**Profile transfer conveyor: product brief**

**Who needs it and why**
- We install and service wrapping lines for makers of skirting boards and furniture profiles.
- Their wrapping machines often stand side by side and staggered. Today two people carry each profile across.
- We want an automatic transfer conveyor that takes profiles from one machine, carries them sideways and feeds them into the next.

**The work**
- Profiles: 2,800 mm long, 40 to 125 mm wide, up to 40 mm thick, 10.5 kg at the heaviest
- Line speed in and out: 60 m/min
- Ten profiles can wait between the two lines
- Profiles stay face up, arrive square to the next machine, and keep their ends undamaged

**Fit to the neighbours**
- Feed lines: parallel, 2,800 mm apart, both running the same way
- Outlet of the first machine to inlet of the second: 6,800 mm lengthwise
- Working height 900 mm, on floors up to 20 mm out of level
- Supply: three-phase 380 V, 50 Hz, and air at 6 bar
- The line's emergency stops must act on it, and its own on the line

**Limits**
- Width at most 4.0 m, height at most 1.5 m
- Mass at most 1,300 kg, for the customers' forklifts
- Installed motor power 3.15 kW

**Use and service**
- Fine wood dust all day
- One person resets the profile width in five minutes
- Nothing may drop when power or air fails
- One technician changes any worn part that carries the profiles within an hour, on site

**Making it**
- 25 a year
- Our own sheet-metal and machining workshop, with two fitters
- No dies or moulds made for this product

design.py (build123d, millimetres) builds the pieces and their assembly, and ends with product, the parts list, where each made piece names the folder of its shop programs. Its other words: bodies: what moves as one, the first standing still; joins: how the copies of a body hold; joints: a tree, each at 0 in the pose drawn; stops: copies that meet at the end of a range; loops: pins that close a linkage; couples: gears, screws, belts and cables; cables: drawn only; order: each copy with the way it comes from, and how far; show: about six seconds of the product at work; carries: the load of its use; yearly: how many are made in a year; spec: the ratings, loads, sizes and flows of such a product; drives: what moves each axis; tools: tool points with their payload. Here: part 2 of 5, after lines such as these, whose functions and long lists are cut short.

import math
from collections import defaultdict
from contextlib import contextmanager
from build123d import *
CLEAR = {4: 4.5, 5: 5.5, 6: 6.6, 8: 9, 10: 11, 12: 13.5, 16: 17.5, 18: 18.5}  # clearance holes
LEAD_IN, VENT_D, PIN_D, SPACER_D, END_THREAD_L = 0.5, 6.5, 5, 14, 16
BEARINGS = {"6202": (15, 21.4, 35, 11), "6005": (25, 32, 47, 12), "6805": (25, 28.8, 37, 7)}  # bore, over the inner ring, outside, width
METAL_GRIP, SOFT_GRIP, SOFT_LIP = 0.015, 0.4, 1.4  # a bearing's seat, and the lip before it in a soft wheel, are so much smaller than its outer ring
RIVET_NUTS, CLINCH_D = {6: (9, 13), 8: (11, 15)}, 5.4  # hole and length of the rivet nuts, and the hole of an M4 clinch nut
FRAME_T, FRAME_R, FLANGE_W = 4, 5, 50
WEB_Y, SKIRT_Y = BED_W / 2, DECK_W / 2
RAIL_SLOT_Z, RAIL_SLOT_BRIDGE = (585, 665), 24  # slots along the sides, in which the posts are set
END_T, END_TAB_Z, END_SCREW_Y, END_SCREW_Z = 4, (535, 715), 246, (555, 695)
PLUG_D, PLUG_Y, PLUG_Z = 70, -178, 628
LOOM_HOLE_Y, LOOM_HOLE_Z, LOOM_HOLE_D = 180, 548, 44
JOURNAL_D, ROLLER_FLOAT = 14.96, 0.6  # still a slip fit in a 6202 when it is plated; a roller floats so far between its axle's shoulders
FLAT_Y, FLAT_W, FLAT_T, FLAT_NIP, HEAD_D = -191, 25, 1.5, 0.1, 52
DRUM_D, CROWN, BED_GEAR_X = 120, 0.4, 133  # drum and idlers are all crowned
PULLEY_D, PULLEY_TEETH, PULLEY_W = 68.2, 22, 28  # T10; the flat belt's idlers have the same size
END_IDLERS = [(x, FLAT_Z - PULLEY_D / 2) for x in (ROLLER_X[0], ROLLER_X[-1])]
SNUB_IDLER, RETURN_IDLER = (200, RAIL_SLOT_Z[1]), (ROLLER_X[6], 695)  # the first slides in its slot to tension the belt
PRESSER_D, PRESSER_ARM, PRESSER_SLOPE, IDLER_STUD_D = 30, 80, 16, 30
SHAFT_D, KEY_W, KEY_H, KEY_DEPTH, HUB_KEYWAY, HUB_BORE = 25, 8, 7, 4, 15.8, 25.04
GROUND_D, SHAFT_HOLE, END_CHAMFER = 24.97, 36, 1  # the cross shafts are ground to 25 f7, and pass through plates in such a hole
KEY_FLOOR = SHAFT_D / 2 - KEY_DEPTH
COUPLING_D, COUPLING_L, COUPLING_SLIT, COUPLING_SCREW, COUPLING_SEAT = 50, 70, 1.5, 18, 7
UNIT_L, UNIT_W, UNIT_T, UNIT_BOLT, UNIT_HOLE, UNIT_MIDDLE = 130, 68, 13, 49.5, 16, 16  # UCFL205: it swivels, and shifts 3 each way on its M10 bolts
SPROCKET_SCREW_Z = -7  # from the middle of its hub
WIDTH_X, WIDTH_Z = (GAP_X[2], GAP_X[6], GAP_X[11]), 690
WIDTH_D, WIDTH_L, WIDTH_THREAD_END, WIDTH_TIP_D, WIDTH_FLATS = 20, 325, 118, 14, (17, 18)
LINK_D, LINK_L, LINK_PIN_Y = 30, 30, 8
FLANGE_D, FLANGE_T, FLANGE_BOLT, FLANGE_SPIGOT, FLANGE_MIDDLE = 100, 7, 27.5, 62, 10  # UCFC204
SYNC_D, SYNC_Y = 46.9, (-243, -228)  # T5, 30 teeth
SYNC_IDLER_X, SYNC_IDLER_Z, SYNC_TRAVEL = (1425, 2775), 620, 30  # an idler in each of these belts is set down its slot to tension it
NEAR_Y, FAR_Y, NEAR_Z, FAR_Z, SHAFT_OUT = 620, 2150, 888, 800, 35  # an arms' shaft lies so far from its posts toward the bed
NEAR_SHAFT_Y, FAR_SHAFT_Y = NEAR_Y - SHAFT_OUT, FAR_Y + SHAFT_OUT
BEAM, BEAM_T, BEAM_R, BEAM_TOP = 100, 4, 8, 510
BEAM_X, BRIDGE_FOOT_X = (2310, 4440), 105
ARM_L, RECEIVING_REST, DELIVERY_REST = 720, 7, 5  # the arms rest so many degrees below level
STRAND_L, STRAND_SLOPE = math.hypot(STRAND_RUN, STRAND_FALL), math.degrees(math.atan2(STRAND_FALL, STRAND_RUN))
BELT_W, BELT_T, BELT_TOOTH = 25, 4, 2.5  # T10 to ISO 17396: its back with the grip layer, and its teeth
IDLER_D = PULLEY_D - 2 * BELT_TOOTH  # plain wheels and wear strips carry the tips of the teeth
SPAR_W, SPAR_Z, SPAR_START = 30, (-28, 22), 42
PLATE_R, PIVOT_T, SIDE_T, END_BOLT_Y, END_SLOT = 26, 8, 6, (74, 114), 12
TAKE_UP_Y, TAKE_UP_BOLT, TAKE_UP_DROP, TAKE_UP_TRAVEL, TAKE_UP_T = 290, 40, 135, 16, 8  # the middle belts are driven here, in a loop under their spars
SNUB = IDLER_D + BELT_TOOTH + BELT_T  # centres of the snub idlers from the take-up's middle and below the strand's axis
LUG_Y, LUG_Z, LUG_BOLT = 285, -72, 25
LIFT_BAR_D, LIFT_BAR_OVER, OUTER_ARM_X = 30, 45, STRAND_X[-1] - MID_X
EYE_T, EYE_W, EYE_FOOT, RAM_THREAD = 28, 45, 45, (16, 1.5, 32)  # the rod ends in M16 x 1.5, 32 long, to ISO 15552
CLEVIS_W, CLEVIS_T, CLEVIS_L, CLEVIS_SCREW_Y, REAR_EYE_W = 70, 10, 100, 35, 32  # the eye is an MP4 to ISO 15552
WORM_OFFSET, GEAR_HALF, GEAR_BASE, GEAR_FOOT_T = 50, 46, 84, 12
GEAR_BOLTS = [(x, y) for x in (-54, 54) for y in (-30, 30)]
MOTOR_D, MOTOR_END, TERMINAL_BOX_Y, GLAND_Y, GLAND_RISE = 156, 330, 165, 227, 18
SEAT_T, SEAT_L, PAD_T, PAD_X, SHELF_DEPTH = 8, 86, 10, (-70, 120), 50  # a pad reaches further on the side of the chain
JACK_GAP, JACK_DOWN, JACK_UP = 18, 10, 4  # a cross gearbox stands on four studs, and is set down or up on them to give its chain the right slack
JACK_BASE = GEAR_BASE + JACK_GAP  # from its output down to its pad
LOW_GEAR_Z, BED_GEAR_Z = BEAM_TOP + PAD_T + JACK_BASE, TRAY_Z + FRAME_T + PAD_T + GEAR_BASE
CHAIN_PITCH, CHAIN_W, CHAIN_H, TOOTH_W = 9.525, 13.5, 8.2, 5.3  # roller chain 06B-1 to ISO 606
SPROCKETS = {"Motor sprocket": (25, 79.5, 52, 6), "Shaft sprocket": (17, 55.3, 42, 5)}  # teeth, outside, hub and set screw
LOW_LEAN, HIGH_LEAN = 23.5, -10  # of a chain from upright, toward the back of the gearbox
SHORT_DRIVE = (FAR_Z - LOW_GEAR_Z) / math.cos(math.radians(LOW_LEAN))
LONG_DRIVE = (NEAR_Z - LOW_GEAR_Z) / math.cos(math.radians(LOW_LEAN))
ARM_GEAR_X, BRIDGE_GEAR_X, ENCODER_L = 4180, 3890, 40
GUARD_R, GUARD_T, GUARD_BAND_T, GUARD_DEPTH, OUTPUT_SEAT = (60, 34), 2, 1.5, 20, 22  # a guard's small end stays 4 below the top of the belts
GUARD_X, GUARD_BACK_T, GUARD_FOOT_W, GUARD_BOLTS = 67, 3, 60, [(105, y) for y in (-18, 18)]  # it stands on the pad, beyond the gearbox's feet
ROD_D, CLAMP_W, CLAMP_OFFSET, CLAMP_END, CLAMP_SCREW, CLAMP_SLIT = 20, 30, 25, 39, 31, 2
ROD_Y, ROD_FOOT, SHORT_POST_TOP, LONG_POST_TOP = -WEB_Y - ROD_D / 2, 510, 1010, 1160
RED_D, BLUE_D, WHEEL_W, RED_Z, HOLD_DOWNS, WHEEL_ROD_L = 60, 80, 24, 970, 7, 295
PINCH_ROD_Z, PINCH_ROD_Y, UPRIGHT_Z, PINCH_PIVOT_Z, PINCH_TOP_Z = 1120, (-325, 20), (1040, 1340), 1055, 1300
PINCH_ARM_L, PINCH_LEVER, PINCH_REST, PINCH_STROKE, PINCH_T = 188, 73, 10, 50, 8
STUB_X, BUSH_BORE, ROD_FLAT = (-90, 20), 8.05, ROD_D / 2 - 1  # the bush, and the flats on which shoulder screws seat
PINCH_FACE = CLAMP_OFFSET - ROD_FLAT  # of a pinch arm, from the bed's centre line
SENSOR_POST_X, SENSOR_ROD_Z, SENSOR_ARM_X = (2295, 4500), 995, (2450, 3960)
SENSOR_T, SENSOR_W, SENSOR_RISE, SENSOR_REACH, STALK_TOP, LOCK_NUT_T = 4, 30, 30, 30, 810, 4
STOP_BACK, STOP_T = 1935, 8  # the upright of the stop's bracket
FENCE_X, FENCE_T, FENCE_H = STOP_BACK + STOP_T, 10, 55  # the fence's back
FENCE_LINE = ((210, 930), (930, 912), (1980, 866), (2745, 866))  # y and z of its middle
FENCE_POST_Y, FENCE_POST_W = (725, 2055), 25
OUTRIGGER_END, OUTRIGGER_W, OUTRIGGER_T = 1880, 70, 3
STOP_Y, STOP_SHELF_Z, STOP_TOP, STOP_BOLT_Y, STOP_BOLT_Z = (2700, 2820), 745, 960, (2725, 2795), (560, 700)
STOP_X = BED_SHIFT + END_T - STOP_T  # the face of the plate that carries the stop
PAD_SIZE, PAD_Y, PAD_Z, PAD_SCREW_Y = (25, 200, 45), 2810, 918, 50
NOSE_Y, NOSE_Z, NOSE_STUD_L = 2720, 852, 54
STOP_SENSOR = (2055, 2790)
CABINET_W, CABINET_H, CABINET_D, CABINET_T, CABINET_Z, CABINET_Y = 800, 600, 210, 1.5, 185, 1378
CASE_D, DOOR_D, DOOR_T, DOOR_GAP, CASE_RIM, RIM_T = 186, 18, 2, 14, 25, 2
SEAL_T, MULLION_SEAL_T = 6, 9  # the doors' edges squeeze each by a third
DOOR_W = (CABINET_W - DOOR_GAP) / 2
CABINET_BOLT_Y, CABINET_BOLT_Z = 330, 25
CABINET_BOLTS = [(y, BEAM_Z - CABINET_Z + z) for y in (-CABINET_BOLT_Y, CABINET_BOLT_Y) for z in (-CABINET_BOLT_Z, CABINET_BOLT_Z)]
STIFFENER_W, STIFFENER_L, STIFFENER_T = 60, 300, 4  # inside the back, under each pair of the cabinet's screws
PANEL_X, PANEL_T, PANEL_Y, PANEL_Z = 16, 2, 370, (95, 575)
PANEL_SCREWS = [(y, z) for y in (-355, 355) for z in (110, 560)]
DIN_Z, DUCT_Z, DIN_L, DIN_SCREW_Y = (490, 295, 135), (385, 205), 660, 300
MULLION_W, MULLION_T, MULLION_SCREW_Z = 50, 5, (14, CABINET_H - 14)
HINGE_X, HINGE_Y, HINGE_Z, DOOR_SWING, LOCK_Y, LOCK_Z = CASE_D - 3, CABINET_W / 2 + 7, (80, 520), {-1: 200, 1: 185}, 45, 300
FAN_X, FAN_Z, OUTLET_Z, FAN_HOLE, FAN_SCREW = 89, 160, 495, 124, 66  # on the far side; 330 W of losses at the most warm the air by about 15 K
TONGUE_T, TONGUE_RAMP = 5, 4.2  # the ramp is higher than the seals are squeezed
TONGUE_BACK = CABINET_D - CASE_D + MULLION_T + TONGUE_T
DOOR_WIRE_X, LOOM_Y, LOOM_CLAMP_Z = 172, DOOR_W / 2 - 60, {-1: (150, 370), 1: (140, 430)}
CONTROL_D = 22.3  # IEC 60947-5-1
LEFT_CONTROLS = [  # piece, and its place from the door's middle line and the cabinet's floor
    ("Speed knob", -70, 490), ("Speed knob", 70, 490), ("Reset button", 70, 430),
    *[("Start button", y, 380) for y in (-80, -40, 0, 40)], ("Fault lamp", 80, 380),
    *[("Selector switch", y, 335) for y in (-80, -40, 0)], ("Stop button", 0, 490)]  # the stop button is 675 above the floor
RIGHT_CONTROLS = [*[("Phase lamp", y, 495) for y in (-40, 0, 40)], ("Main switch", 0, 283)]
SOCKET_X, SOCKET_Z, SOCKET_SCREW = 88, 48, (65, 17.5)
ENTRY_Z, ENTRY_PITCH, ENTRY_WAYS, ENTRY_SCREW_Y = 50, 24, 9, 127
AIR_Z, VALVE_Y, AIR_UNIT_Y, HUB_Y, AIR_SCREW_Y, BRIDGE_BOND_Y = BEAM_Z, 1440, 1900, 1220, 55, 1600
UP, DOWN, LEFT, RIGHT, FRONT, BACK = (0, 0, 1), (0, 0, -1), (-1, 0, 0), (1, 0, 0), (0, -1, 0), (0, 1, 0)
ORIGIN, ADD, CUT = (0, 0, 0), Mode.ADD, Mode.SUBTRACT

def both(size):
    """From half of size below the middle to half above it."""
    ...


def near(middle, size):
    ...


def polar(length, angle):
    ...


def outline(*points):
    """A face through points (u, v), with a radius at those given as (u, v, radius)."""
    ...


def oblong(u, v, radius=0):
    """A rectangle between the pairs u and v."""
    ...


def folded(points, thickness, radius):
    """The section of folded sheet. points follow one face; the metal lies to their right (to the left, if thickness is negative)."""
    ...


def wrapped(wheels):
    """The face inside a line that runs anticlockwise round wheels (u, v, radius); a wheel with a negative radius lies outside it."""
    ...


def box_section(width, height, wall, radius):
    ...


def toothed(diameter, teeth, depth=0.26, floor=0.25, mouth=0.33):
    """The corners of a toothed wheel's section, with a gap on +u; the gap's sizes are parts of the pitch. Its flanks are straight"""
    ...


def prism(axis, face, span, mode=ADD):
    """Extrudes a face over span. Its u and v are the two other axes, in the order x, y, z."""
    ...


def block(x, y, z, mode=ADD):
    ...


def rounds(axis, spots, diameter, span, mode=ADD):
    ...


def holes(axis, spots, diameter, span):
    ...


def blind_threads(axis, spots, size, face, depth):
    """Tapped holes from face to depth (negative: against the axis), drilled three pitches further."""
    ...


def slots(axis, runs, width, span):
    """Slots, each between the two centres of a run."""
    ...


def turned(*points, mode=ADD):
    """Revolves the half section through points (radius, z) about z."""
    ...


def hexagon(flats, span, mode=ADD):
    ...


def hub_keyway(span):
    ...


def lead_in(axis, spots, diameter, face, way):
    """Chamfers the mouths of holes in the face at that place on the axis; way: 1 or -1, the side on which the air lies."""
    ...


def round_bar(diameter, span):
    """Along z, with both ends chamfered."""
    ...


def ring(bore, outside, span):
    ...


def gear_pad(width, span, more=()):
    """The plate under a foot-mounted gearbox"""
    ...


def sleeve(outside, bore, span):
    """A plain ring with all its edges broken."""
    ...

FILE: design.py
def make_tip_plate():
    """Carries an arm's idler; its slots tension the belt."""
    end = -END_BOLT_Y[1] - 20
    with BuildPart() as plate:
        prism("x", outline((20, -20, 18), (end, -20, 5), (end, 20, 5), (20, 20, 18)), (0, SIDE_T))
        holes("x", [(0, 0)], CLEAR[8], (0, SIDE_T))
        slots("x", [[(u, 0) for u in near(-y, END_SLOT)] for y in END_BOLT_Y], CLEAR[6], (0, SIDE_T))
    return plate.part


def make_lift_lug():
    with BuildPart() as lug:
        prism("x", outline((-LUG_BOLT - 13, 14, 5), (LUG_BOLT + 13, 14, 5), (LUG_BOLT + 13, -20, 10), (25, LUG_Z - 27, 20), (-25, LUG_Z - 27, 20), (-LUG_BOLT - 13, -20, 10)), (0, SIDE_T))
        holes("x", [(y, 0) for y in both(2 * LUG_BOLT)], CLEAR[6], (0, SIDE_T))
        holes("x", [(0, LUG_Z)], LIFT_BAR_D + 0.5, (0, SIDE_T))
    return lug.part


def make_take_up_plate():
    """Carries a bearing of the bridge's drive shaft, and two snub idlers that wrap the belt half round its pulley and slide together to tension it."""
    half = [(TAKE_UP_BOLT + 22, 14, 8), (SNUB + 34, -48, 8), (SNUB + 34, -96, 8), (UNIT_L / 2, -TAKE_UP_DROP - 16, 8), (UNIT_W / 2, -TAKE_UP_DROP - UNIT_W / 2, 8)]
    with BuildPart() as plate:
        prism("x", outline(*half, *[(-p[0], *p[1:]) for p in half[::-1]]), (0, TAKE_UP_T))
        holes("x", [(y, 0) for y in both(2 * TAKE_UP_BOLT)], CLEAR[6], (0, TAKE_UP_T))
        slots("x", [[(u, -SNUB) for u in near(y, TAKE_UP_TRAVEL)] for y in both(2 * SNUB)], CLEAR[8], (0, TAKE_UP_T))
        holes("x", [(0, -TAKE_UP_DROP)], SHAFT_HOLE, (0, TAKE_UP_T))
        holes("x", [(y, -TAKE_UP_DROP) for y in both(2 * UNIT_BOLT)], 10, (0, TAKE_UP_T))
    return plate.part


def wheel(diameter, width, edge, grip, lip=0, crown=0, number="6202"):
    """A wheel with the seat of one ball bearing in its middle, entered from +z. In a soft wheel a lip closes behind the bearing."""
    _, _, outside, bearing = BEARINGS[number]
    r, seat, half, neck, bore = diameter / 2, (outside - grip) / 2, width / 2, (outside - lip) / 2, (outside - 7) / 2
    mouth = [(seat + 1, half), (neck, half - 3), (neck, bearing / 2 + 1.2), (seat, bearing / 2)] if lip else [(seat + 1, half), (seat, half - 1)]
    rim = [(r, half / 3)] * bool(crown) + [(r - crown, half - edge), (r - crown - edge, half)]
    with BuildPart() as disc:
        turned((bore, -half), *[(u, -z) for u, z in rim[::-1]], *rim, *mouth, (seat, -bearing / 2), (bore, -bearing / 2))
    return disc.part


def make_idler():
    return wheel(IDLER_D, PULLEY_W, 1, METAL_GRIP)


def make_crowned_idler():
    """Keeps the flat belt on its middle"""
    return wheel(PULLEY_D, PULLEY_W, 0.5, METAL_GRIP, crown=CROWN)


def make_loose_pulley():
    """Turns a middle belt round an arms' shaft, level with the arm's own belt."""
    return wheel(IDLER_D, PULLEY_W, 1, METAL_GRIP, number="6005")


def make_axle_spacer():
    """Two of these clamp the inner ring of a 6202 bearing over a length of 30."""
    bore, width = JOURNAL_D, BEARINGS["6202"][3]
    with BuildPart() as spacer:
        turned((4.1, 0.5), (bore / 2 - LEAD_IN, 0.5), (bore / 2, 1), (bore / 2, width / 2), (10, width / 2), (10, SPAR_W / 2), (4.1, SPAR_W / 2))
    return spacer.part


def make_lift_bar():
    with BuildPart() as bar:
        round_bar(LIFT_BAR_D, both(2 * (OUTER_ARM_X + LIFT_BAR_OVER)))
    return bar.part


def make_rod_eye():
    """Is screwed on a lift cylinder's rod, and turns on the lift bar"""
    with BuildPart() as eye:
        block(both(EYE_T), both(EYE_W), (-EYE_FOOT, EYE_W / 2))
        holes("x", [(0, 0)], LIFT_BAR_D + 0.1, both(EYE_T))
        lead_in("x", [(0, 0)], LIFT_BAR_D + 0.1, EYE_T / 2, 1)
        holes("z", [(0, 0)], RAM_THREAD[0], (-EYE_FOOT, 0))
    return eye.part


def make_gear_pad():
    return gear_pad(PAD_X, (-100, SEAT_L / 2 + 3), GUARD_BOLTS)


BRIDGE_SHAFT = Vector(NEAR_SHAFT_Y, NEAR_Z) + Vector(TAKE_UP_Y, -TAKE_UP_DROP).rotate(Axis.Z, -STRAND_SLOPE)  # its y and z


def make_gear_stool():
    """A channel that stands out from the near beam and carries the bridge's gearbox"""
    reach = BRIDGE_SHAFT.X + polar(SHORT_DRIVE, HIGH_LEAN)[1] - NEAR_Y - BEAM / 2
    left, right = -PAD_X[1] - 20, -PAD_X[0] + 20
    with BuildPart() as stool:
        prism("y", folded([(left, -SHELF_DEPTH), (left, 0), (right, 0), (right, -SHELF_DEPTH)], SEAT_T, SEAT_T + 2), (-reach, SEAT_L / 2 + 3))
        holes("z", [*GEAR_BOLTS, *[(-x, y) for x, y in GUARD_BOLTS]], 8, (-SEAT_T, 0))
    return stool.part


def guard_shape(end, inset=0):
    """About the gearbox's output, and up to the driven shaft at end."""
    return wrapped([(0, 0, GUARD_R[0] - inset), (*end, GUARD_R[1] - inset)])


def guard_studs(centres):
    """How far they stand from the gearbox's output."""
    return (68, centres - 52)


def guard_back(centres, lean):
    """Stands upright on its folded foot. x lies across it and y up, from the gearbox's output; the motor sprocket's hub rises and sinks in its slot."""
    def along(length):
        return polar(length, 90 + lean)

    hubs = [hub + 6 for _, _, hub, _ in SPROCKETS.values()]
    with BuildPart() as plate:
        prism("z", guard_shape(along(centres)), (0, GUARD_BACK_T))
        prism("x", folded([(-GUARD_R[0] / 2, 0), (-JACK_BASE, 0), (-JACK_BASE, GUARD_BOLTS[0][0] + 14 - GUARD_X)], GUARD_BACK_T, GUARD_BACK_T), both(GUARD_FOOT_W))
        slots("z", [((0, -JACK_DOWN), (0, JACK_UP))], hubs[0], (0, GUARD_BACK_T))
        holes("z", [along(centres)], hubs[1], (0, GUARD_BACK_T))
        holes("z", [along(length) for length in guard_studs(centres)], CLEAR[6], (0, GUARD_BACK_T))
        holes("y", [(y, x - GUARD_X) for x, y in GUARD_BOLTS], CLEAR[8], (-JACK_BASE, GUARD_BACK_T - JACK_BASE))
    return plate.part


def guard_face(centres):
    """Along x from the gearbox's output to the driven shaft, about which it swings open."""
    with BuildPart() as plate:
        prism("z", guard_shape((centres, 0)), (0, GUARD_T))
        holes("z", [(centres, 0)], SHAFT_HOLE, (0, GUARD_T))
        holes("z", [(length, 0) for length in guard_studs(centres)], CLEAR[6], (0, GUARD_T))
    return plate.part


def guard_band(centres):
    """Its seam lies at the bottom, where it lets dust out."""
    with BuildPart() as band:
        prism("z", guard_shape((centres, 0)), (0, GUARD_DEPTH))
        prism("z", guard_shape((centres, 0), GUARD_BAND_T), (0, GUARD_DEPTH), CUT)
        prism("z", outline((0, 0), *[(-2 * GUARD_R[0], v) for v in both(6)]), (0, GUARD_DEPTH), CUT)
    return band.part


def make_short_guard_back():
    return guard_back(SHORT_DRIVE, -LOW_LEAN)


def make_bridge_guard_back():
    return guard_back(SHORT_DRIVE, -HIGH_LEAN)


def make_short_guard_face():
    return guard_face(SHORT_DRIVE)


def make_short_guard_band():
    return guard_band(SHORT_DRIVE)


def make_long_guard_back():
    return guard_back(LONG_DRIVE, LOW_LEAN)


def make_long_guard_face():
    return guard_face(LONG_DRIVE)


def make_long_guard_band():
    return guard_band(LONG_DRIVE)


def stud(diameter, length, thread, depth):
    """A length of bar, tapped at both ends."""
    with BuildPart() as bar:
        rounds("z", [(0, 0)], diameter, (0, length))
        blind_threads("z", [(0, 0)], thread, 0, depth)
        blind_threads("z", [(0, 0)], thread, length, -depth)
    return bar.part


def make_guard_stud():
    return ring(6, SPACER_D, (0, GUARD_DEPTH))


# ---------------------------------------------------------------- rods, hold-downs, fence and stop


def rod(span, pivot=None):
    """Round bar along z. pivot: the z of a flat on +y, on which a shoulder screw seats."""
    round_bar(ROD_D, span)
    if pivot:
        block(both(ROD_D), (ROD_FLAT, ROD_D), near(pivot, 20), CUT)
        holes("y", [(0, pivot)], 6, both(ROD_D))


def bed_post(top):
    """Is bolted from inside the bed, through its two slots."""
    with BuildPart() as bar:
        rod((ROD_FOOT, top))
        blind_threads("y", [(0, z) for z in RAIL_SLOT_Z], 8, ROD_D / 2, -10)
    return bar.part


def make_short_post():
    return bed_post(SHORT_POST_TOP)


def make_long_post():
    return bed_post(LONG_POST_TOP)


def make_wheel_rod():
    with BuildPart() as bar:
        rod((0, WHEEL_ROD_L))
        blind_threads("z", [(0, 0)], 8, 0, 19)
    return bar.part


def make_pinch_rod():
    with BuildPart() as bar:
        rod(PINCH_ROD_Y)
    return bar.part


def make_upright():
    with BuildPart() as bar:
        rod(UPRIGHT_Z, PINCH_PIVOT_Z)
    return bar.part


def make_stub_rod():
    with BuildPart() as bar:
        rod(STUB_X, -PINCH_LEVER)
    return bar.part


def make_sensor_rod():
    with BuildPart() as bar:
        rod((SENSOR_POST_X[0] - 30, SENSOR_POST_X[1] + 30))
    return bar.part


def make_cross_clamp():
    """Grips one rod along z and one along y, each in a slit jaw."""
    a, b = both(CLAMP_OFFSET)
    with BuildPart() as clamp:
        block(both(2 * CLAMP_END), both(CLAMP_W), both(CLAMP_W))
        holes("z", [(a, 0)], ROD_D, both(CLAMP_W))
        holes("y", [(b, 0)], ROD_D, both(CLAMP_W))
        block((-CLAMP_END, a), both(CLAMP_SLIT), both(CLAMP_W), CUT)
        block((b, CLAMP_END), both(CLAMP_W), both(CLAMP_SLIT), CUT)
        for axis, x in (("y", -CLAMP_SCREW), ("z", CLAMP_SCREW)):
            holes(axis, [(x, 0)], 6, (-CLAMP_W / 2, 0))
            holes(axis, [(x, 0)], CLEAR[6], (0, CLAMP_W / 2))
    return clamp.part


def make_red_wheel():
    return wheel(RED_D, WHEEL_W, 3, SOFT_GRIP, SOFT_LIP)


def make_blue_wheel():
    return wheel(BLUE_D, WHEEL_W, 3, SOFT_GRIP, SOFT_LIP)


def make_pinch_arm():
    with BuildPart() as arm:
        prism("z", wrapped([(0, 0, 16), (PINCH_ARM_L, 0, 13)]), (0, PINCH_T))
        holes("z", [(0, 0)], 14, (0, PINCH_T))
        holes("z", [(PINCH_LEVER, 0)], 6, (0, PINCH_T))
        holes("z", [(PINCH_ARM_L, 0)], 8, (0, PINCH_T))
    return arm.part


def make_pinch_bush():
    with BuildPart() as bush:
        turned((BUSH_BORE / 2, 0.1), (9, 0.1), (9, PINCH_FACE - ROD_FLAT), (7.02, PINCH_FACE - ROD_FLAT), (7.02, 15.4), (6.5, 15.9), (BUSH_BORE / 2, 15.9))
    return bush.part


def make_sensor_bracket():
    """An angle for an M18 sensor, about the screw that holds it."""
    with BuildPart() as bracket:
        prism("y", folded([(0, -13), (0, SENSOR_RISE), (SENSOR_REACH + 17, SENSOR_RISE)], SENSOR_T, FRAME_R), both(SENSOR_W))
        holes("x", [(0, 0)], CLEAR[8], (0, SENSOR_T))
        holes("z", [(SENSOR_REACH, 0)], CLEAR[18], (SENSOR_RISE - SENSOR_T, SENSOR_RISE))
    return bracket.part


def fence_height(y):
    (a, low), (b, high) = next(pair for pair in zip(FENCE_LINE, FENCE_LINE[1:]) if y <= pair[1][0])
    return round(low + (high - low) * (y - a) / (b - a))


def fence_screws(y):
    return [(y, z) for z in near(fence_height(y), 26)]


def make_fence():
    """Keeps the ends of the profiles in line from the foot of the receiving arms to the delivery bed. Further out, the stop has just set them."""
    with BuildPart() as fence:
        prism("x", outline(*[(y, z - FENCE_H / 2) for y, z in FENCE_LINE], *[(y, z + FENCE_H / 2) for y, z in FENCE_LINE[::-1]]), (0, FENCE_T))
        holes("x", [spot for y in FENCE_POST_Y for spot in fence_screws(y)], CLEAR[6], (0, FENCE_T))
        holes("x", [(NOSE_Y, NOSE_Z)], CLEAR[8], (0, FENCE_T))
    return fence.part


def fence_post(y):
    with BuildPart() as bar:
        block(both(FENCE_POST_W), both(FENCE_POST_W), (BEAM_TOP, fence_height(y) + 22))
        blind_threads("x", [(0, z) for _, z in fence_screws(y)], 6, FENCE_POST_W / 2, -13)
    return bar.part


def make_near_fence_post():
    return fence_post(FENCE_POST_Y[0])


def make_far_fence_post():
    return fence_post(FENCE_POST_Y[1])


def make_outrigger():
    """A channel that tapers away from the bridge, and carries a post of the fence."""
    root, half, depth = BEAM_X[0] - BEAM / 2, OUTRIGGER_W / 2, 80
    with BuildPart() as channel:
        prism("x", folded([(-half, -depth), (-half, 0), (half, 0), (half, -depth)], OUTRIGGER_T, OUTRIGGER_T), (OUTRIGGER_END, root))
        prism("y", outline((OUTRIGGER_END, -22), (root - 30, -depth), (OUTRIGGER_END, -depth)), both(OUTRIGGER_W), CUT)
    return channel.part


def make_stop_bracket():
    end, face = STOP_X, STOP_BACK + STOP_T
    path = [(end, STOP_BOLT_Z[0] - 20), (end, STOP_SHELF_Z), (face, STOP_SHELF_Z), (face, STOP_TOP), (face - 55, STOP_TOP)]
    with BuildPart() as bracket:
        prism("y", folded(path, -STOP_T, STOP_T + 2), STOP_Y)
        block((STOP_BACK, face), (STOP_Y[1], PAD_Y + PAD_SIZE[1] / 2), near(PAD_Z, PAD_SIZE[2]))
        holes("x", [(y, z) for y in STOP_BOLT_Y for z in STOP_BOLT_Z], CLEAR[8], (end - STOP_T, end))
        holes("x", [(NOSE_Y, NOSE_Z), *[(y, PAD_Z) for y in near(PAD_Y, 2 * PAD_SCREW_Y)]], CLEAR[8], (STOP_BACK, face))
        holes("z", [STOP_SENSOR], CLEAR[18], (STOP_SHELF_Z - STOP_T, STOP_SHELF_Z))
    return bracket.part


def make_nose_stud():
    return stud(ROD_D, NOSE_STUD_L, 8, 19)


# ---------------------------------------------------------------- pieces of the cabinet


def make_cabinet_case():
    """Back and four walls, folded from one blank. Its corners are welded shut; they are drawn as folded, without the bead"""
    t, half, corner = CABINET_T, CABINET_W / 2, 2 * CABINET_T + 1
    with BuildPart() as case:
        prism("z", folded([(CASE_D, -half), (0, -half), (0, half), (CASE_D, half)], t, t), (corner, CABINET_H - corner))
        prism("y", folded([(CASE_D, 0), (0, 0), (0, CABINET_H), (CASE_D, CABINET_H)], t, t), both(CABINET_W - 2 * corner))
        holes("x", CABINET_BOLTS, CLEAR[8], (0, t))
        holes("x", PANEL_SCREWS, CLEAR[6], (0, t))
        holes("x", [(y, ENTRY_Z) for y in both(2 * ENTRY_SCREW_Y)], CLEAR[5], (0, t))
        prism("x", oblong(both(ENTRY_WAYS * ENTRY_PITCH + 8), near(ENTRY_Z, 28), 4), (0, t), CUT)
        prism("y", oblong(near(SOCKET_X, 112), near(SOCKET_Z, 34), 3), (-half, t - half), CUT)
        holes("y", [(SOCKET_X + x, SOCKET_Z + z) for x in both(2 * SOCKET_SCREW[0]) for z in both(2 * SOCKET_SCREW[1])], CLEAR[4], (-half, t - half))
        prism("y", Sketch([oblong(near(FAN_X, FAN_HOLE), near(z, FAN_HOLE), 3) for z in (FAN_Z, OUTLET_Z)]), (half - t, half), CUT)
        holes("y", [(FAN_X + x, z + a) for z in (FAN_Z, OUTLET_Z) for x in both(2 * FAN_SCREW) for a in both(2 * FAN_SCREW)], CLEAR[4], (half - t, half))
    return case.part


def make_cabinet_stiffener():
    """Is stitch-welded inside the case's back, and spreads the pull of two screws over the thin sheet."""
    with BuildPart() as stiffener:
        prism("x", oblong(both(STIFFENER_W), both(STIFFENER_L), 5), (0, STIFFENER_T))
        holes("x", [(0, z) for z in both(2 * CABINET_BOLT_Z)], CLEAR[8], (0, STIFFENER_T))
    return stiffener.part


def door_frame(thickness, hole):
    """A frame round the cabinet's opening, with holes for the mullion's screws."""
    with BuildPart() as frame:
        prism("x", oblong(both(CABINET_W), (0, CABINET_H), 3), (0, thickness))
        prism("x", oblong(both(CABINET_W - 2 * CASE_RIM), (CASE_RIM, CABINET_H - CASE_RIM), 5), (0, thickness), CUT)
        holes("x", [(0, z) for z in MULLION_SCREW_Z], hole, (0, thickness))
    return frame.part


def make_cabinet_rim():
    return door_frame(RIM_T, CLEAR[5])


def make_door_seal():
    return door_frame(SEAL_T, 11)


def make_mullion():
    """Is screwed in after the back panel."""
    with BuildPart() as mullion:
        prism("x", oblong(both(MULLION_W), (4, CABINET_H - 4), 3), (0, MULLION_T))
        holes("x", [(0, z) for z in MULLION_SCREW_Z], 5, (0, MULLION_T))
    return mullion.part


def make_mullion_seal():
    with BuildPart() as seal:
        block((0, MULLION_SEAL_T), both(30), (CASE_RIM, CABINET_H - CASE_RIM))
    return seal.part


def door(controls, side):
    """A pan about its middle line, with its face on x = 0. side: where it hangs. Its welded corners are drawn as folded"""
    t, half, corner = DOOR_T, DOOR_W / 2, 2 * DOOR_T + 1
    with BuildPart() as pan:
        prism("z", folded([(-DOOR_D, -half), (0, -half), (0, half), (-DOOR_D, half)], -t, t), (corner, CABINET_H - corner))
        prism("y", folded([(-DOOR_D, 0), (0, 0), (0, CABINET_H), (-DOOR_D, CABINET_H)], -t, t), both(DOOR_W - 2 * corner))
        holes("x", [(y, z) for _, y, z in controls] + [(side * (LOCK_Y + DOOR_W / 2 - CABINET_W / 2), LOCK_Z)], CONTROL_D, (-t, 0))
    return pan.part


def make_left_door():
    return door(LEFT_CONTROLS, -1)


def make_right_door():
    return door(RIGHT_CONTROLS, 1)


def make_back_panel():
    with BuildPart() as panel:
        prism("x", oblong(both(2 * PANEL_Y), PANEL_Z, 4), (0, PANEL_T))
        holes("x", PANEL_SCREWS, CLEAR[6], (0, PANEL_T))
        holes("x", [(y, z) for y in both(2 * DIN_SCREW_Y) for z in (*DIN_Z, *DUCT_Z)], CLINCH_D, (0, PANEL_T))
    return panel.part


def make_panel_spacer():
    return ring(CLEAR[6], SPACER_D, (CABINET_T, PANEL_X))


# ---------------------------------------------------------------- bought parts


def shank(size, length):
    turned((0, 0), (size / 2, 0), (size / 2, 0.6 - length), (size / 2 - 0.6, -length), (0, -length))


SOCKET = {4: 3, 5: 4, 6: 5, 8: 6, 10: 8}
SPANNER = {4: (7, 2.8, 3.2), 5: (8, 3.5, 4.7), 6: (10, 4, 5.2), 8: (13, 5.3, 6.8), 10: (16, 6.4, 8.4), 16: (24, 10, 14.8)}  # flats, head, nut


def make_cap_screw(size, length):
    with BuildPart() as screw:
        rounds("z", [(0, 0)], {4: 7, 5: 8.5, 6: 10, 8: 13}[size], (0, size))
        shank(size, length)
        hexagon(SOCKET[size], (0.45 * size, size), CUT)
    return screw.part


def make_button_screw(size, length):
    r, high = {4: 3.8, 5: 4.75, 6: 5.25, 8: 7, 10: 8.75}[size], 0.55 * size
    with BuildPart() as screw:
        turned((0, 0), (r, 0), (r, 0.15 * high), (0.8 * r, 0.6 * high), (0.42 * r, high), (0, high))
        shank(size, length)
        hexagon(0.62 * size, (0.4 * high, high), CUT)
    return screw.part


def make_countersunk_screw(size, length):
    with BuildPart() as screw:
        turned((0, 0), (1.12 * size, 0), (size / 2, -0.62 * size), (size / 2, -length), (0, -length))
        hexagon(0.6 * size, (-0.44 * size, 0), CUT)
    return screw.part


def make_bolt(size, length):
    with BuildPart() as bolt:
        hexagon(SPANNER[size][0], (0, SPANNER[size][1]))
        shank(size, length)
    return bolt.part


def make_flange_bolt(size, length):
    """DIN 6921, with teeth under its flange."""
    with BuildPart() as bolt:
        hexagon(SPANNER[size][0], (0, size))
        turned((0, 0), (size + 0.5, 0), (size + 0.5, 1.2), (0, 4))
        shank(size, length)
    return bolt.part


def make_set_screw(size, length):
    with BuildPart() as screw:
        shank(size, length)
        hexagon(size / 2, (-size / 2, 0), CUT)
    return screw.part


def make_stud(size, length):
    with BuildPart() as bar:
        shank(size, length)
    return bar.part


def make_nut(size):
    with BuildPart() as nut:
        hexagon(SPANNER[size][0], (0, SPANNER[size][2]))
        holes("z", [(0, 0)], size, (0, SPANNER[size][2]))
    return nut.part


def make_flange_nut():
    """DIN 6923 M8, with teeth under its flange."""
    with BuildPart() as nut:
        hexagon(SPANNER[8][0], (0, 8))
        turned((0, 0), (8.5, 0), (8.5, 1.2), (0, 4))
        holes("z", [(0, 0)], 8, (0, 8))
    return nut.part


def make_nyloc_nut(size):
    (flats, _, high), top = SPANNER[size], {6: 7, 8: 9.2, 10: 11.4}[size]
    with BuildPart() as nut:
        hexagon(flats, (0, high))
        turned((0, high), (0.47 * flats, high), (0.4 * flats, top), (0, top))
        holes("z", [(0, 0)], size, (0, top))
    return nut.part


ROD_NUT_T, WASHER_T = 8, 4


def make_rod_nut():
    with BuildPart() as nut:
        hexagon(SPANNER[RAM_THREAD[0]][0], (0, ROD_NUT_T))
        holes("z", [(0, 0)], RAM_THREAD[0], (0, ROD_NUT_T))
    return nut.part


def make_rivet_nut(size):
    """Flush with the wall at z = 0. It is drawn without the fold that setting raises behind the wall"""
    hole, length = RIVET_NUTS[size]
    with BuildPart() as nut:
        turned((hole / 2, 0), (hole / 2, -length), (size / 2, -length), (size / 2, -FRAME_T), (size / 2 + 0.5, -FRAME_T), (size / 2 + 0.5, 0))
    return nut.part


def make_clinch_nut():
    with BuildPart() as nut:
        turned((2, 2), (3.95, 2), (3.95, 0), (CLINCH_D / 2, 0), (CLINCH_D / 2, -0.9), (2, -0.9))
    return nut.part


def make_bearing_washer():
    """Thick enough to bridge a shaft unit's wide hole."""
    return ring(10.5, 28, (0, WASHER_T))


def make_shaft_unit():
    """The housing, with its bolts on y."""
    ear = UNIT_L / 2 - UNIT_BOLT
    with BuildPart() as housing:
        prism("z", wrapped([(0, -UNIT_BOLT, ear), (0, 0, UNIT_W / 2), (0, UNIT_BOLT, ear), (0, 0, UNIT_W / 2)]), (0, UNIT_T))
        turned((0, UNIT_T), (33, UNIT_T), (31, 27), (0, 27))
        holes("z", [(0, 0)], 52.2, (0, 27))
        holes("z", [(0, y) for y in both(2 * UNIT_BOLT)], UNIT_HOLE, (0, UNIT_T))
    return housing.part


UNIT_SCREW_Z = 15


def make_shaft_insert():
    """The unit's bearing, whose long inner ring takes a set screw on -x. Its spherical seat is drawn plain"""
    with BuildPart() as bearing:
        rounds("z", [(0, 0)], 52, both(17))
        rounds("z", [(0, 0)], 34, (-14.3, 19.8))
        holes("z", [(0, 0)], SHAFT_D, (-14.3, 19.8))
        holes("x", [(0, UNIT_SCREW_Z)], 6, (0, -34))
    return bearing.part


COUPLING_SCREWS = [(y, z) for y in both(2 * COUPLING_SCREW) for z in both(COUPLING_L / 2)]


def make_coupling_half(side):
    """Of a split clamp coupling along z. The half on +x (1) takes the screws' heads, the other (-1) their threads."""
    with BuildPart() as half:
        sleeve(COUPLING_D, GROUND_D, both(COUPLING_L))
        block((side * COUPLING_SLIT / 2, -side * COUPLING_D), both(2 * COUPLING_D), both(COUPLING_L), CUT)
        holes("x", COUPLING_SCREWS, CLEAR[6] if side > 0 else 6, both(COUPLING_D))
        if side > 0:
            holes("x", COUPLING_SCREWS, 11, (COUPLING_SEAT, COUPLING_D))
    return half.part


BAR_COLLAR = (45, 16)  # DIN 705: outside and width


def make_bar_collar():
    with BuildPart() as collar:
        sleeve(BAR_COLLAR[0], LIFT_BAR_D + 0.04, (0, BAR_COLLAR[1]))
        holes("x", [(0, BAR_COLLAR[1] / 2)], 8, (0, -BAR_COLLAR[0]))
    return collar.part


def grommet(length, width, wall, lip):
    """For a hole, or a length of slot, in the frames' sheet, which lies between z = 0 and its thickness."""
    def face(more):
        with BuildSketch() as shape:
            SlotOverall(length + more, width + more) if length > width else Circle((width + more) / 2)
        return shape.sketch

    with BuildPart() as rubber:
        prism("z", face(2 * wall), (-2, 0))
        prism("z", face(0), (0, FRAME_T))
        extrude(Plane.XY.offset(FRAME_T) * face(2 * lip), amount=4, dir=UP, taper=math.degrees(math.atan((lip + 0.5) / 4)))
        prism("z", face(-2 * wall), (-2, FRAME_T + 4), CUT)
    return rubber.part


def make_loom_grommet():
    return grommet(LOOM_HOLE_D, LOOM_HOLE_D, 3, 1.5)


def make_slot_grommet():
    return grommet(CLEAR[8] + 6, CLEAR[8], 2, 0.6)


SHOULDER_SCREWS = {8: (13, 5.5, 6, 11), 10: (16, 7, 8, 13), 12: (18, 9, 10, 16)}  # ISO 7379: head, its height, thread, its length

def make_shoulder_screw(size, length):
    head, high, thread, tail = SHOULDER_SCREWS[size]
    r = size / 2 - 0.02
    with BuildPart() as screw:
        turned((0, high), (head / 2, high), (head / 2, 0), (r, 0), (r, -length), (thread / 2, -length), (thread / 2, -length - tail), (0, -length - tail))
        hexagon(size / 2, (high - 3.5, high), CUT)
    return screw.part


def make_dowel_pin():
    with BuildPart() as pin:
        rounds("z", [(0, 0)], PIN_D, (0, LINK_D))
    return pin.part


def make_key(length):
    """Along z, in a keyway on +x."""
    with BuildPart() as key:
        prism("x", wrapped([(0, z, KEY_W / 2) for z in both(length - KEY_W)]), (KEY_FLOOR, KEY_FLOOR + KEY_H))
    return key.part


def make_inner_ring(number):
    bore, over, _, width = BEARINGS[number]
    return ring(bore, over, (0, width))


def make_outer_ring(number):
    _, over, outside, width = BEARINGS[number]
    return ring(over + 0.2, outside, (0, width))


def make_flange_unit():
    with BuildPart() as housing:
        turned((23.6, -5), (FLANGE_SPIGOT / 2, -5), (FLANGE_SPIGOT / 2, 0), (FLANGE_D / 2, 0), (FLANGE_D / 2, FLANGE_T), (29, FLANGE_T), (28, 20.5), (23.6, 20.5))
        holes("z", [(a, b) for a in both(2 * FLANGE_BOLT) for b in both(2 * FLANGE_BOLT)], 12, (0, FLANGE_T))
    return housing.part


FLANGE_SCREW_Z = 14


def make_flange_insert():
    """The unit's bearing, whose long inner ring takes a set screw on -x."""
    with BuildPart() as bearing:
        rounds("z", [(0, 0)], 47, both(17))
        rounds("z", [(0, 0)], 31, (-12.7, 18.3))
        holes("z", [(0, 0)], WIDTH_D, (-12.7, 18.3))
        holes("x", [(0, FLANGE_SCREW_Z)], 6, (0, -31))
    return bearing.part


def make_width_pulley():
    with BuildPart() as pulley:
        prism("z", outline(*toothed(SYNC_D, 30)), both(12))
        for side in (-1, 1):
            rounds("z", [(0, 0)], SYNC_D + 6, (side * 6, side * 7))
        rounds("z", [(0, 0)], 34, (0, 16))
        holes("z", [(0, 0)], WIDTH_D, (-7, 16))
        holes("x", [(0, 11.5)], 5, (0, -17))
    return pulley.part


TEETH_Z = (PULLEY_W - TOOTH_W) / 2  # from the middle of a sprocket's hub


def make_sprocket(kind):
    teeth, outside, hub, screw = SPROCKETS[kind]
    with BuildPart() as sprocket:
        prism("z", outline(*toothed(outside, teeth, 0.48, 0.18, 0.42)), near(TEETH_Z, TOOTH_W))
        rounds("z", [(0, 0)], hub, both(PULLEY_W))
        holes("z", [(0, 0)], SHAFT_D, both(PULLEY_W))
        hub_keyway(both(PULLEY_W))
        holes("x", [(0, SPROCKET_SCREW_Z)], screw, (0, hub))
    return sprocket.part


def make_chain(centres):
    """Its rollers are drawn as a band on the tips of the teeth, between two plain side plates"""
    def loop(radii):
        return wrapped([(y, 0, r) for y, r in zip((0, centres), radii)])

    pitch_radii = [CHAIN_PITCH / 2 / math.sin(math.pi / teeth) for teeth, *_ in SPROCKETS.values()]
    with BuildPart() as chain:
        prism("x", loop([r + CHAIN_H / 2 for r in pitch_radii]), both(CHAIN_W))
        prism("x", loop([r - CHAIN_H / 2 for r in pitch_radii]), both(CHAIN_W), CUT)
        prism("x", loop([outside / 2 for _, outside, *_ in SPROCKETS.values()]), both(TOOTH_W + 0.4), CUT)
    return chain.part


def belt(wheels, width, thickness, pulleys=()):
    """A belt round wheels (y, z, radius) with their axes along x. Its teeth are drawn as a plain band, which is left out where it lies in T10 pulleys (y, z)"""
    with BuildPart() as loop:
        prism("x", wrapped([(y, z, r + thickness if r > 0 else r) for y, z, r in wheels]), both(width))
        prism("x", wrapped([(y, z, r if r > 0 else r - thickness) for y, z, r in wheels]), both(width), CUT)
        if pulleys:
            holes("x", pulleys, PULLEY_D, both(width))
    return loop.part


def make_arm_belt():
    return belt([(0, 0, IDLER_D / 2), (ARM_L, 0, IDLER_D / 2)], BELT_W, BELT_TOOTH + BELT_T, [(0, 0)])


def make_strand_belt():
    r, drive = IDLER_D / 2, (TAKE_UP_Y, -TAKE_UP_DROP)
    return belt([(0, 0, r), (TAKE_UP_Y - SNUB, -SNUB, -r), (*drive, r), (TAKE_UP_Y + SNUB, -SNUB, -r), (STRAND_L, 0, r)], BELT_W, BELT_TOOTH + BELT_T, [drive])


def make_width_belt(k):
    """From one width screw, under its idler, to the next."""
    idler = (SYNC_IDLER_X[k] - WIDTH_X[k], SYNC_IDLER_Z - WIDTH_Z, IDLER_D / 2)
    return belt([(0, 0, SYNC_D / 2), idler, (WIDTH_X[k + 1] - WIDTH_X[k], 0, SYNC_D / 2)], 10, 1.5)


def make_flat_belt():
    r = PULLEY_D / 2
    return belt([(*END_IDLERS[0], r), (BED_GEAR_X, BED_GEAR_Z, DRUM_D / 2), (*SNUB_IDLER, -r), (*RETURN_IDLER, -r), (*END_IDLERS[1], r)], FLAT_W, FLAT_T)


PRESSER_Z = SKIRT_Y - FRAME_T + FLAT_Y  # the middle of its wheel, from the wall that it is screwed to


def make_presser_arm():
    """A tensioner arm on a rubber torsion spring, which is turned to its preload and held by one screw."""
    with BuildPart() as arm:
        rounds("z", [(0, 0)], 35, (0, 46))
        prism("z", wrapped([(0, 0, 15), (PRESSER_ARM, 0, 11)]), (46, 51))
        rounds("z", [(PRESSER_ARM, 0)], 12, (PRESSER_Z - PULLEY_W / 2, 46))
        holes("z", [(0, 0)], 6, (0, 16))
    return arm.part


def make_presser_wheel():
    return ring(12.1, PRESSER_D, near(PRESSER_Z, PULLEY_W))


def motor(axis_z):
    """An IEC 80 motor along y at that height, with its fins, fan cowl and terminal box; under it, the foot of its gearbox."""
    top = axis_z + MOTOR_D / 2
    rounds("y", [(0, axis_z)], 120, (73, 84))
    rounds("y", [(0, axis_z)], MOTOR_D - 14, (84, 250))
    fins = [polar(r, 15 * (k + part)) for k in range(24) for r, part in ((68, -0.16), (MOTOR_D / 2 - 1, -0.08), (MOTOR_D / 2 - 1, 0.08), (68, 0.16))]
    prism("y", outline(*[(u, axis_z + v) for u, v in fins]), (104, 250))
    revolve(outline((0, 250), (MOTOR_D / 2, 250), (MOTOR_D / 2, MOTOR_END, 22), (0, MOTOR_END)).moved(Pos(0, 0, axis_z)), Axis((0, 0, axis_z), BACK))
    prism("z", oblong(both(88), near(TERMINAL_BOX_Y, 88), 10), (axis_z + 50, top + 38))
    rounds("y", [(0, top + GLAND_RISE)], 24, (TERMINAL_BOX_Y, GLAND_Y))
    block(both(70), both(70), (-GEAR_BASE, 0))
    prism("z", oblong(both(130), both(SEAT_L), 6), (-GEAR_BASE, GEAR_FOOT_T - GEAR_BASE))
    slots("z", [((x, y - 4), (x, y + 4)) for x, y in GEAR_BOLTS], CLEAR[8], (-GEAR_BASE, GEAR_FOOT_T - GEAR_BASE))


def worm_gearmotor(worm, encoder=False):
    """Size 50, about its output (x), with its worm so far above that. An encoder sits in a cap on the fan's cowl."""
    with BuildPart() as unit:
        prism("x", oblong((-56, 56), (min(-60, worm - 34), max(60, worm + 34)), 18), both(2 * GEAR_HALF - 8))
        rounds("x", [(0, 0)], 100, both(2 * GEAR_HALF))
        rounds("y", [(0, worm)], 62, (-62, 73))
        motor(worm)
        holes("x", [(0, 0)], SHAFT_D + 0.1, both(2 * GEAR_HALF))
        if encoder:
            rounds("y", [(0, worm)], 58, (MOTOR_END, MOTOR_END + ENCODER_L))
    return unit.part


def make_bed_gearmotor():
    """A helical gearbox in line with its motor; its output points to -y."""
    with BuildPart() as unit:
        prism("y", oblong(both(90), (-66, 56), 30), (-GEAR_HALF, 60))
        rounds("y", [(0, 0)], 88, (0, 73))
        motor(0)
        holes("y", [(0, 0)], SHAFT_D + 0.1, (-GEAR_HALF, GEAR_HALF + 0.1))
    return unit.part


def make_arm_gearmotor():
    return worm_gearmotor(-WORM_OFFSET)


def make_bridge_gearmotor():
    return worm_gearmotor(WORM_OFFSET, encoder=True)


def make_output_shaft():
    """With its key."""
    with BuildPart() as output:
        rounds("z", [(0, 0)], SHAFT_D, (-GEAR_HALF, GEAR_HALF + OUTPUT_SEAT + SPAR_W / 2))
        block((0, KEY_FLOOR + KEY_H), both(KEY_W), near(GEAR_HALF + OUTPUT_SEAT, PULLEY_W))
    return output.part


RAM_BODY, RAM_PISTON = 27, 60  # from a lift cylinder's pin to its rear face, and to its piston when it is home
RAM_FACE, REED_Y = 32, 32
PORT_THREAD, CHECK_L = (13.2, 1.337, 8), 34  # G1/4: diameter, pitch and length; and the body of the valve in it


def ram_top(stroke):
    return RAM_BODY + 106 + stroke


def ram_ports(stroke):
    return (RAM_BODY + 15, ram_top(stroke) - 15)


def reed_places(stroke):
    return (RAM_PISTON + 14, RAM_PISTON + stroke + 26)


def make_lift_cylinder(stroke):
    """ISO 15552, bore 50, along z from the pin of its rear eye, with its two G1/4 ports on +y and reed switches on -y."""
    top = ram_top(stroke)
    with BuildPart() as cylinder:
        rounds("x", [(0, 0)], 24, both(REAR_EYE_W))
        block(both(REAR_EYE_W), both(24), (0, RAM_BODY))
        prism("z", oblong(both(58), both(58), 10), (RAM_BODY, top))
        for z in ram_ports(stroke):
            prism("z", oblong(both(2 * RAM_FACE), both(2 * RAM_FACE), 6), near(z, 30))
            holes("y", [(0, z)], PORT_THREAD[0], (RAM_FACE - PORT_THREAD[2] - 3, RAM_FACE))
        for z in reed_places(stroke):
            block(both(8), (-REED_Y - 2, 0), near(z, 20))
        rounds("z", [(0, 0)], 40, (top, top + 27))
        holes("z", [(0, 0)], 50, (RAM_PISTON, RAM_PISTON + stroke + 30))
        holes("z", [(0, 0)], 20.1, (RAM_PISTON, top + 27))
        holes("x", [(0, 0)], 12.05, both(REAR_EYE_W))
    return cylinder.part


def make_check_valve():
    """Lets air out of its port only while the cylinder's other line, which pilots it through the nipple on +x, is under pressure."""
    with BuildPart() as valve:
        shank(PORT_THREAD[0], PORT_THREAD[2])
        hexagon(17, (0, 8))
        rounds("z", [(0, 0)], 19, (8, CHECK_L))
        rounds("x", [(0, CHECK_L / 2)], 9, (0, 14))
    return valve.part


def rod_thread(length):
    """Where the thread of a lift cylinder's rod begins and ends, if the middle of its eye is at length."""
    start = length - EYE_FOOT - ROD_NUT_T - 2
    return (start, start + RAM_THREAD[2])


def make_lift_rod(length):
    start, end = rod_thread(length)
    with BuildPart() as piston:
        rounds("z", [(0, 0)], 49.9, (RAM_PISTON, RAM_PISTON + 30))
        rounds("z", [(0, 0)], 20, (RAM_PISTON, start))
        rounds("z", [(0, 0)], RAM_THREAD[0], (start, end))
    return piston.part


PINCH_PISTON, PINCH_NOSE, PINCH_PORTS, PINCH_PORT_Y = 45, 165, (31, 133), 26
PINCH_CHECK_X, PINCH_CHECK_Y = 14, 34  # reach and height of the hose socket and the pilot nipple on the rod side's check valve


def make_pinch_cylinder():
    """ISO 6432, bore 25, along z from the pin of its rear eye, with its ports on +y. A check valve on the rod side keeps the wheel up without air."""
    with BuildPart() as cylinder:
        prism("x", wrapped([(0, 0, 9), (0, 22, 9)]), both(15.8))
        turned((0, 20), (15, 20), (15, 42), (13.3, 42), (13.3, 123), (15, 123), (15, 143), (11, 143), (11, PINCH_NOSE), (0, PINCH_NOSE))
        rounds("y", [(0, PINCH_PORTS[0])], 12, (0, PINCH_PORT_Y))
        rounds("y", [(0, PINCH_PORTS[1])], 15, (0, PINCH_CHECK_Y + 9))
        rounds("x", [(PINCH_CHECK_Y, PINCH_PORTS[1])], 9, both(2 * PINCH_CHECK_X))
        holes("z", [(0, 0)], 25, (PINCH_PISTON, PINCH_PISTON + PINCH_STROKE + 20))
        holes("z", [(0, 0)], 10.1, (PINCH_PISTON, PINCH_NOSE))
        holes("x", [(0, 0)], 8.02, both(16))
    return cylinder.part


def make_pinch_piston(length):
    with BuildPart() as piston:
        rounds("z", [(0, 0)], 24.9, (PINCH_PISTON, PINCH_PISTON + 20))
        rounds("z", [(0, 0)], 10, (PINCH_PISTON, length))
        hexagon(13, (length - 34, length - 10))
        rounds("x", [(0, length)], 24, both(15.8))
        holes("x", [(0, length)], 8.02, both(16))
    return piston.part


SENSOR_L = 68


def make_sensor():
    """An M18 x 1 barrel that looks along +z, with an M12 plug at its back."""
    with BuildPart() as sensor:
        turned((0, 0), (9, 0), (9, -50), (7, -50), (7, -SENSOR_L), (0, -SENSOR_L))
    return sensor.part


def make_lock_nut(size):
    with BuildPart() as nut:
        hexagon(size + 6, (0, LOCK_NUT_T))
        holes("z", [(0, 0)], size, (0, LOCK_NUT_T))
    return nut.part


def make_sight_plug():
    """Its eight fingers snap behind the plate."""
    r, back = PLUG_D / 2, -END_T - 0.1
    with BuildPart() as plug:
        turned((0, 2), (r + 3, 2), (r + 3, 0), (r - 0.1, 0), (r - 0.1, back), (r + 0.5, back), (r - 0.5, -9), (r - 1.4, -9), (r - 1.4, 0), (0, 0))
        for k in range(4):
            prism("z", Rot(0, 0, 45 * k) * oblong(both(2 * PLUG_D), both(18)), (-9, 0), CUT)
    return plug.part


def make_tube_cap(size, wall, radius):
    """A plug for square tube. Its ribs are drawn as a plain wall"""
    with BuildPart() as cap:
        prism("z", oblong(both(size), both(size), radius), (0, 3))
        prism("z", box_section(size - 2 * wall, size - 2 * wall, 2, radius - wall), (-14, 0))
    return cap.part


def make_stop_pad():
    with BuildPart() as pad:
        prism("y", outline((0, -PAD_SIZE[2] / 2), (PAD_SIZE[0], -PAD_SIZE[2] / 2, 6), (PAD_SIZE[0], PAD_SIZE[2] / 2, 6), (0, PAD_SIZE[2] / 2)), both(PAD_SIZE[1]))
        holes("x", [(y, 0) for y in both(2 * PAD_SCREW_Y)], 8, (0, 14))
    return pad.part


def beam_unit(height):
    """The foot of a unit that is screwed to the cabinet's beam; the unit stands out along x."""
    prism("x", oblong(both(2 * AIR_SCREW_Y + 20), both(height), 4), (0, 6))
    holes("x", [(y, 0) for y in both(2 * AIR_SCREW_Y)], CLEAR[6], (0, 6))


VALVE_PITCH, VALVE_PORT_X, VALVE_PORT_Z = 21, (18, 40), -45


def make_valve_bank():
    with BuildPart() as bank:
        beam_unit(60)
        block((6, 52), both(4 * VALVE_PITCH + 6), (-35, 0))
        for k in range(4):
            block((8, 50), near((k - 1.5) * VALVE_PITCH, VALVE_PITCH - 2), (0, 45))
            rounds("z", [(x, (k - 1.5) * VALVE_PITCH) for x in VALVE_PORT_X], 18, (VALVE_PORT_Z, 0))
    return bank.part


def make_air_unit():
    with BuildPart() as unit:
        beam_unit(40)
        block((6, 56), both(90), both(44))
        rounds("z", [(31, 22)], 40, (-110, 0))
        rounds("z", [(31, 22)], 32, (0, 62))
        rounds("x", [(22, 0)], 40, (56, 72))
        block((16, 46), near(-24, 28), (0, 55))
        rounds("y", [(31, -13)], 10, (0, 72))  # the plug nipple for the air supply
    return unit.part


HUB_FACE, HUB_PORTS = 40, [(15 * (k - 2.5), z) for k in range(6) for z in both(34)]


def make_sensor_hub():
    with BuildPart() as hub:
        beam_unit(60)
        block((6, 26), both(92), both(60))
        rounds("x", HUB_PORTS, 13, (26, HUB_FACE))
    return hub.part


def make_mounting_rail():
    """Top-hat rail to EN 60715, 35 x 7.5."""
    with BuildPart() as rail:
        half = [(0, 13.5), (6.5, 13.5), (6.5, 17.5), (7.5, 17.5), (7.5, 12.5), (1, 12.5)]
        prism("y", outline(*half, *[(u, -v) for u, v in half[::-1]]), both(DIN_L))
        holes("x", [(y, 0) for y in both(2 * DIN_SCREW_Y)], CLEAR[4], (0, 1))
    return rail.part


def make_wire_duct():
    with BuildPart() as duct:
        block((0, 60), both(DIN_L), both(30))
        block((2, 60), both(DIN_L), both(26), CUT)
        prism("z", Sketch([oblong((14, 60), near(y, 12)) for y in range(-320, 321, 20)]), both(30), CUT)
        holes("x", [(y, 0) for y in both(2 * DIN_SCREW_Y)], CLEAR[4], (0, 2))
    return duct.part


SWITCHGEAR = {  # width, height, depth
    "Inverter": (72, 143, 130), "Power supply": (50, 125, 115), "Controller": (160, 100, 75), "Safety relay": (23, 100, 115),
    "Contactor": (45, 78, 90), "Main breaker": (54, 85, 72), "Control breaker": (18, 85, 72), "Terminal block": (240, 50, 48), "Earth terminal": (86, 50, 48)}


def make_switchgear(kind):
    """Two springy catches snap behind the rail's flanges; the terminals lie in the steps above and below its face."""
    width, height, depth = SWITCHGEAR[kind]
    with BuildPart() as device:
        block((7.5, depth - 14), both(width), both(height))
        block((7.5, depth), both(width), both(0.6 * height))
        for side in (-1, 1):
            block((7.5, 24), both(14), (side * 17.5, side * 22), CUT)
            prism("y", outline(*[(x, side * z) for x, z in ((24, 17.5), (6.5, 17.5), (6.5, 16.9), (4, 17.7), (4, 19), (24, 19))]), both(10))
    return device.part


def make_control(diameter, height):
    """A control for a 22 mm hole, along z from the face that bears on its legend plate. Its contact blocks are drawn as a plain barrel"""
    with BuildPart() as control:
        turned((0, height), (diameter / 2, height, 3), (diameter / 2, 0), (11, 0), (11, -14), (10, -14), (10, -48), (0, -48))
    return control.part


def make_legend_plate():
    with BuildPart() as plate:
        prism("z", oblong((-15, 28), both(32), 3), (0, 1.5))
        holes("z", [(0, 0)], CONTROL_D, (0, 1.5))
    return plate.part


def make_warning_ring():
    return ring(CONTROL_D, 72, (0, 1.5))


def make_door_lock():
    with BuildPart() as lock:
        turned((6.1, 3), (14, 3), (14, 0), (11, 0), (11, -18), (6.1, -18))
    return lock.part


def make_lock_spindle():
    with BuildPart() as spindle:
        rounds("z", [(0, 0)], 12, (TONGUE_T - TONGUE_BACK, 2))
        block(both(8), both(8), (0.2 - TONGUE_BACK, 0))
        block(both(8), both(2), (0, 2), CUT)
        holes("z", [(0, 0)], 5, (-TONGUE_BACK, 10 - TONGUE_BACK))
    return spindle.part


def make_lock_tongue():
    """Turns behind the mullion; its ramped edge draws the door onto the seal."""
    blade = wrapped([(0, 0, 14), (26, 0, 10)])
    with BuildPart() as tongue:
        prism("z", blade, (0, TONGUE_T - TONGUE_RAMP))
        extrude(Plane.XY.offset(TONGUE_T - TONGUE_RAMP) * blade, amount=TONGUE_RAMP, dir=UP, taper=60)
        block(both(8.1), both(8.1), (0, TONGUE_T), CUT)
    return tongue.part


def make_hinge_pin(side):
    """The lower half of a weld-on hinge."""
    with BuildPart() as half:
        rounds("z", [(0, 0)], 12, (-30, 0))
        block((-20, 0), (-7 * side, -3 * side), (-30, 0))
        rounds("z", [(0, 0)], 6, (0, 20))
    return half.part


def make_hinge_cap(side):
    with BuildPart() as half:
        rounds("z", [(0, 0)], 12, (0, 30))
        block((0, 9), (-6 * side, -3 * side), (0, 30))
        block((8, 24), (-7 * side, -3 * side), (0, 30))
        holes("z", [(0, 0)], 6.1, (0, 22))
    return half.part


def make_earth_stud():
    """A flanged weld stud with the nut that holds a wire's lug."""
    with BuildPart() as stud:
        rounds("z", [(0, 0)], 16, (0, 1.5))
        rounds("z", [(0, 0)], 6, (0, 12))
        hexagon(10, (3, 8))
    return stud.part


def make_socket():
    """A heavy-duty panel connector, size 24 B, with its two locking levers; it stands out along z."""
    with BuildPart() as socket:
        prism("z", oblong(both(142), both(46), 4), (0, 4))
        prism("z", oblong(both(118), both(40), 5), (0, 30))
        prism("z", oblong(both(106), both(30), 2), (-18, 0))
        prism("z", oblong(both(108), both(30), 2), (22, 30), CUT)
        for side in (-1, 1):
            block(both(96), (side * 20, side * 25), (14, 36))
        holes("z", [(x, y) for x in both(2 * SOCKET_SCREW[0]) for y in both(2 * SOCKET_SCREW[1])], 4, (0, 4))
    return socket.part


def grille():
    """A louvred frame for a square hole, standing out along z."""
    prism("z", oblong(both(2 * FAN_SCREW + 14), both(2 * FAN_SCREW + 14), 5), (0, 8))
    prism("z", Sketch([oblong(near(x, 7), both(FAN_HOLE - 8)) for x in range(-55, 56, 10)]), (0, 8), CUT)
    holes("z", [(x, y) for x in both(2 * FAN_SCREW) for y in both(2 * FAN_SCREW)], 4, (0, 8))


def make_outlet_filter():
    with BuildPart() as outlet:
        grille()
    return outlet.part


FAN_DEPTH = 25


def make_filter_fan():
    with BuildPart() as fan:
        grille()
        prism("z", box_section(FAN_HOLE - 1, FAN_HOLE - 1, 3, 5), (-FAN_DEPTH, 0))
        rounds("z", [(0, 0)], 42, (-FAN_DEPTH, 0))
    return fan.part


CLAMP_REACH = CABINET_D - DOOR_T - DOOR_WIRE_X
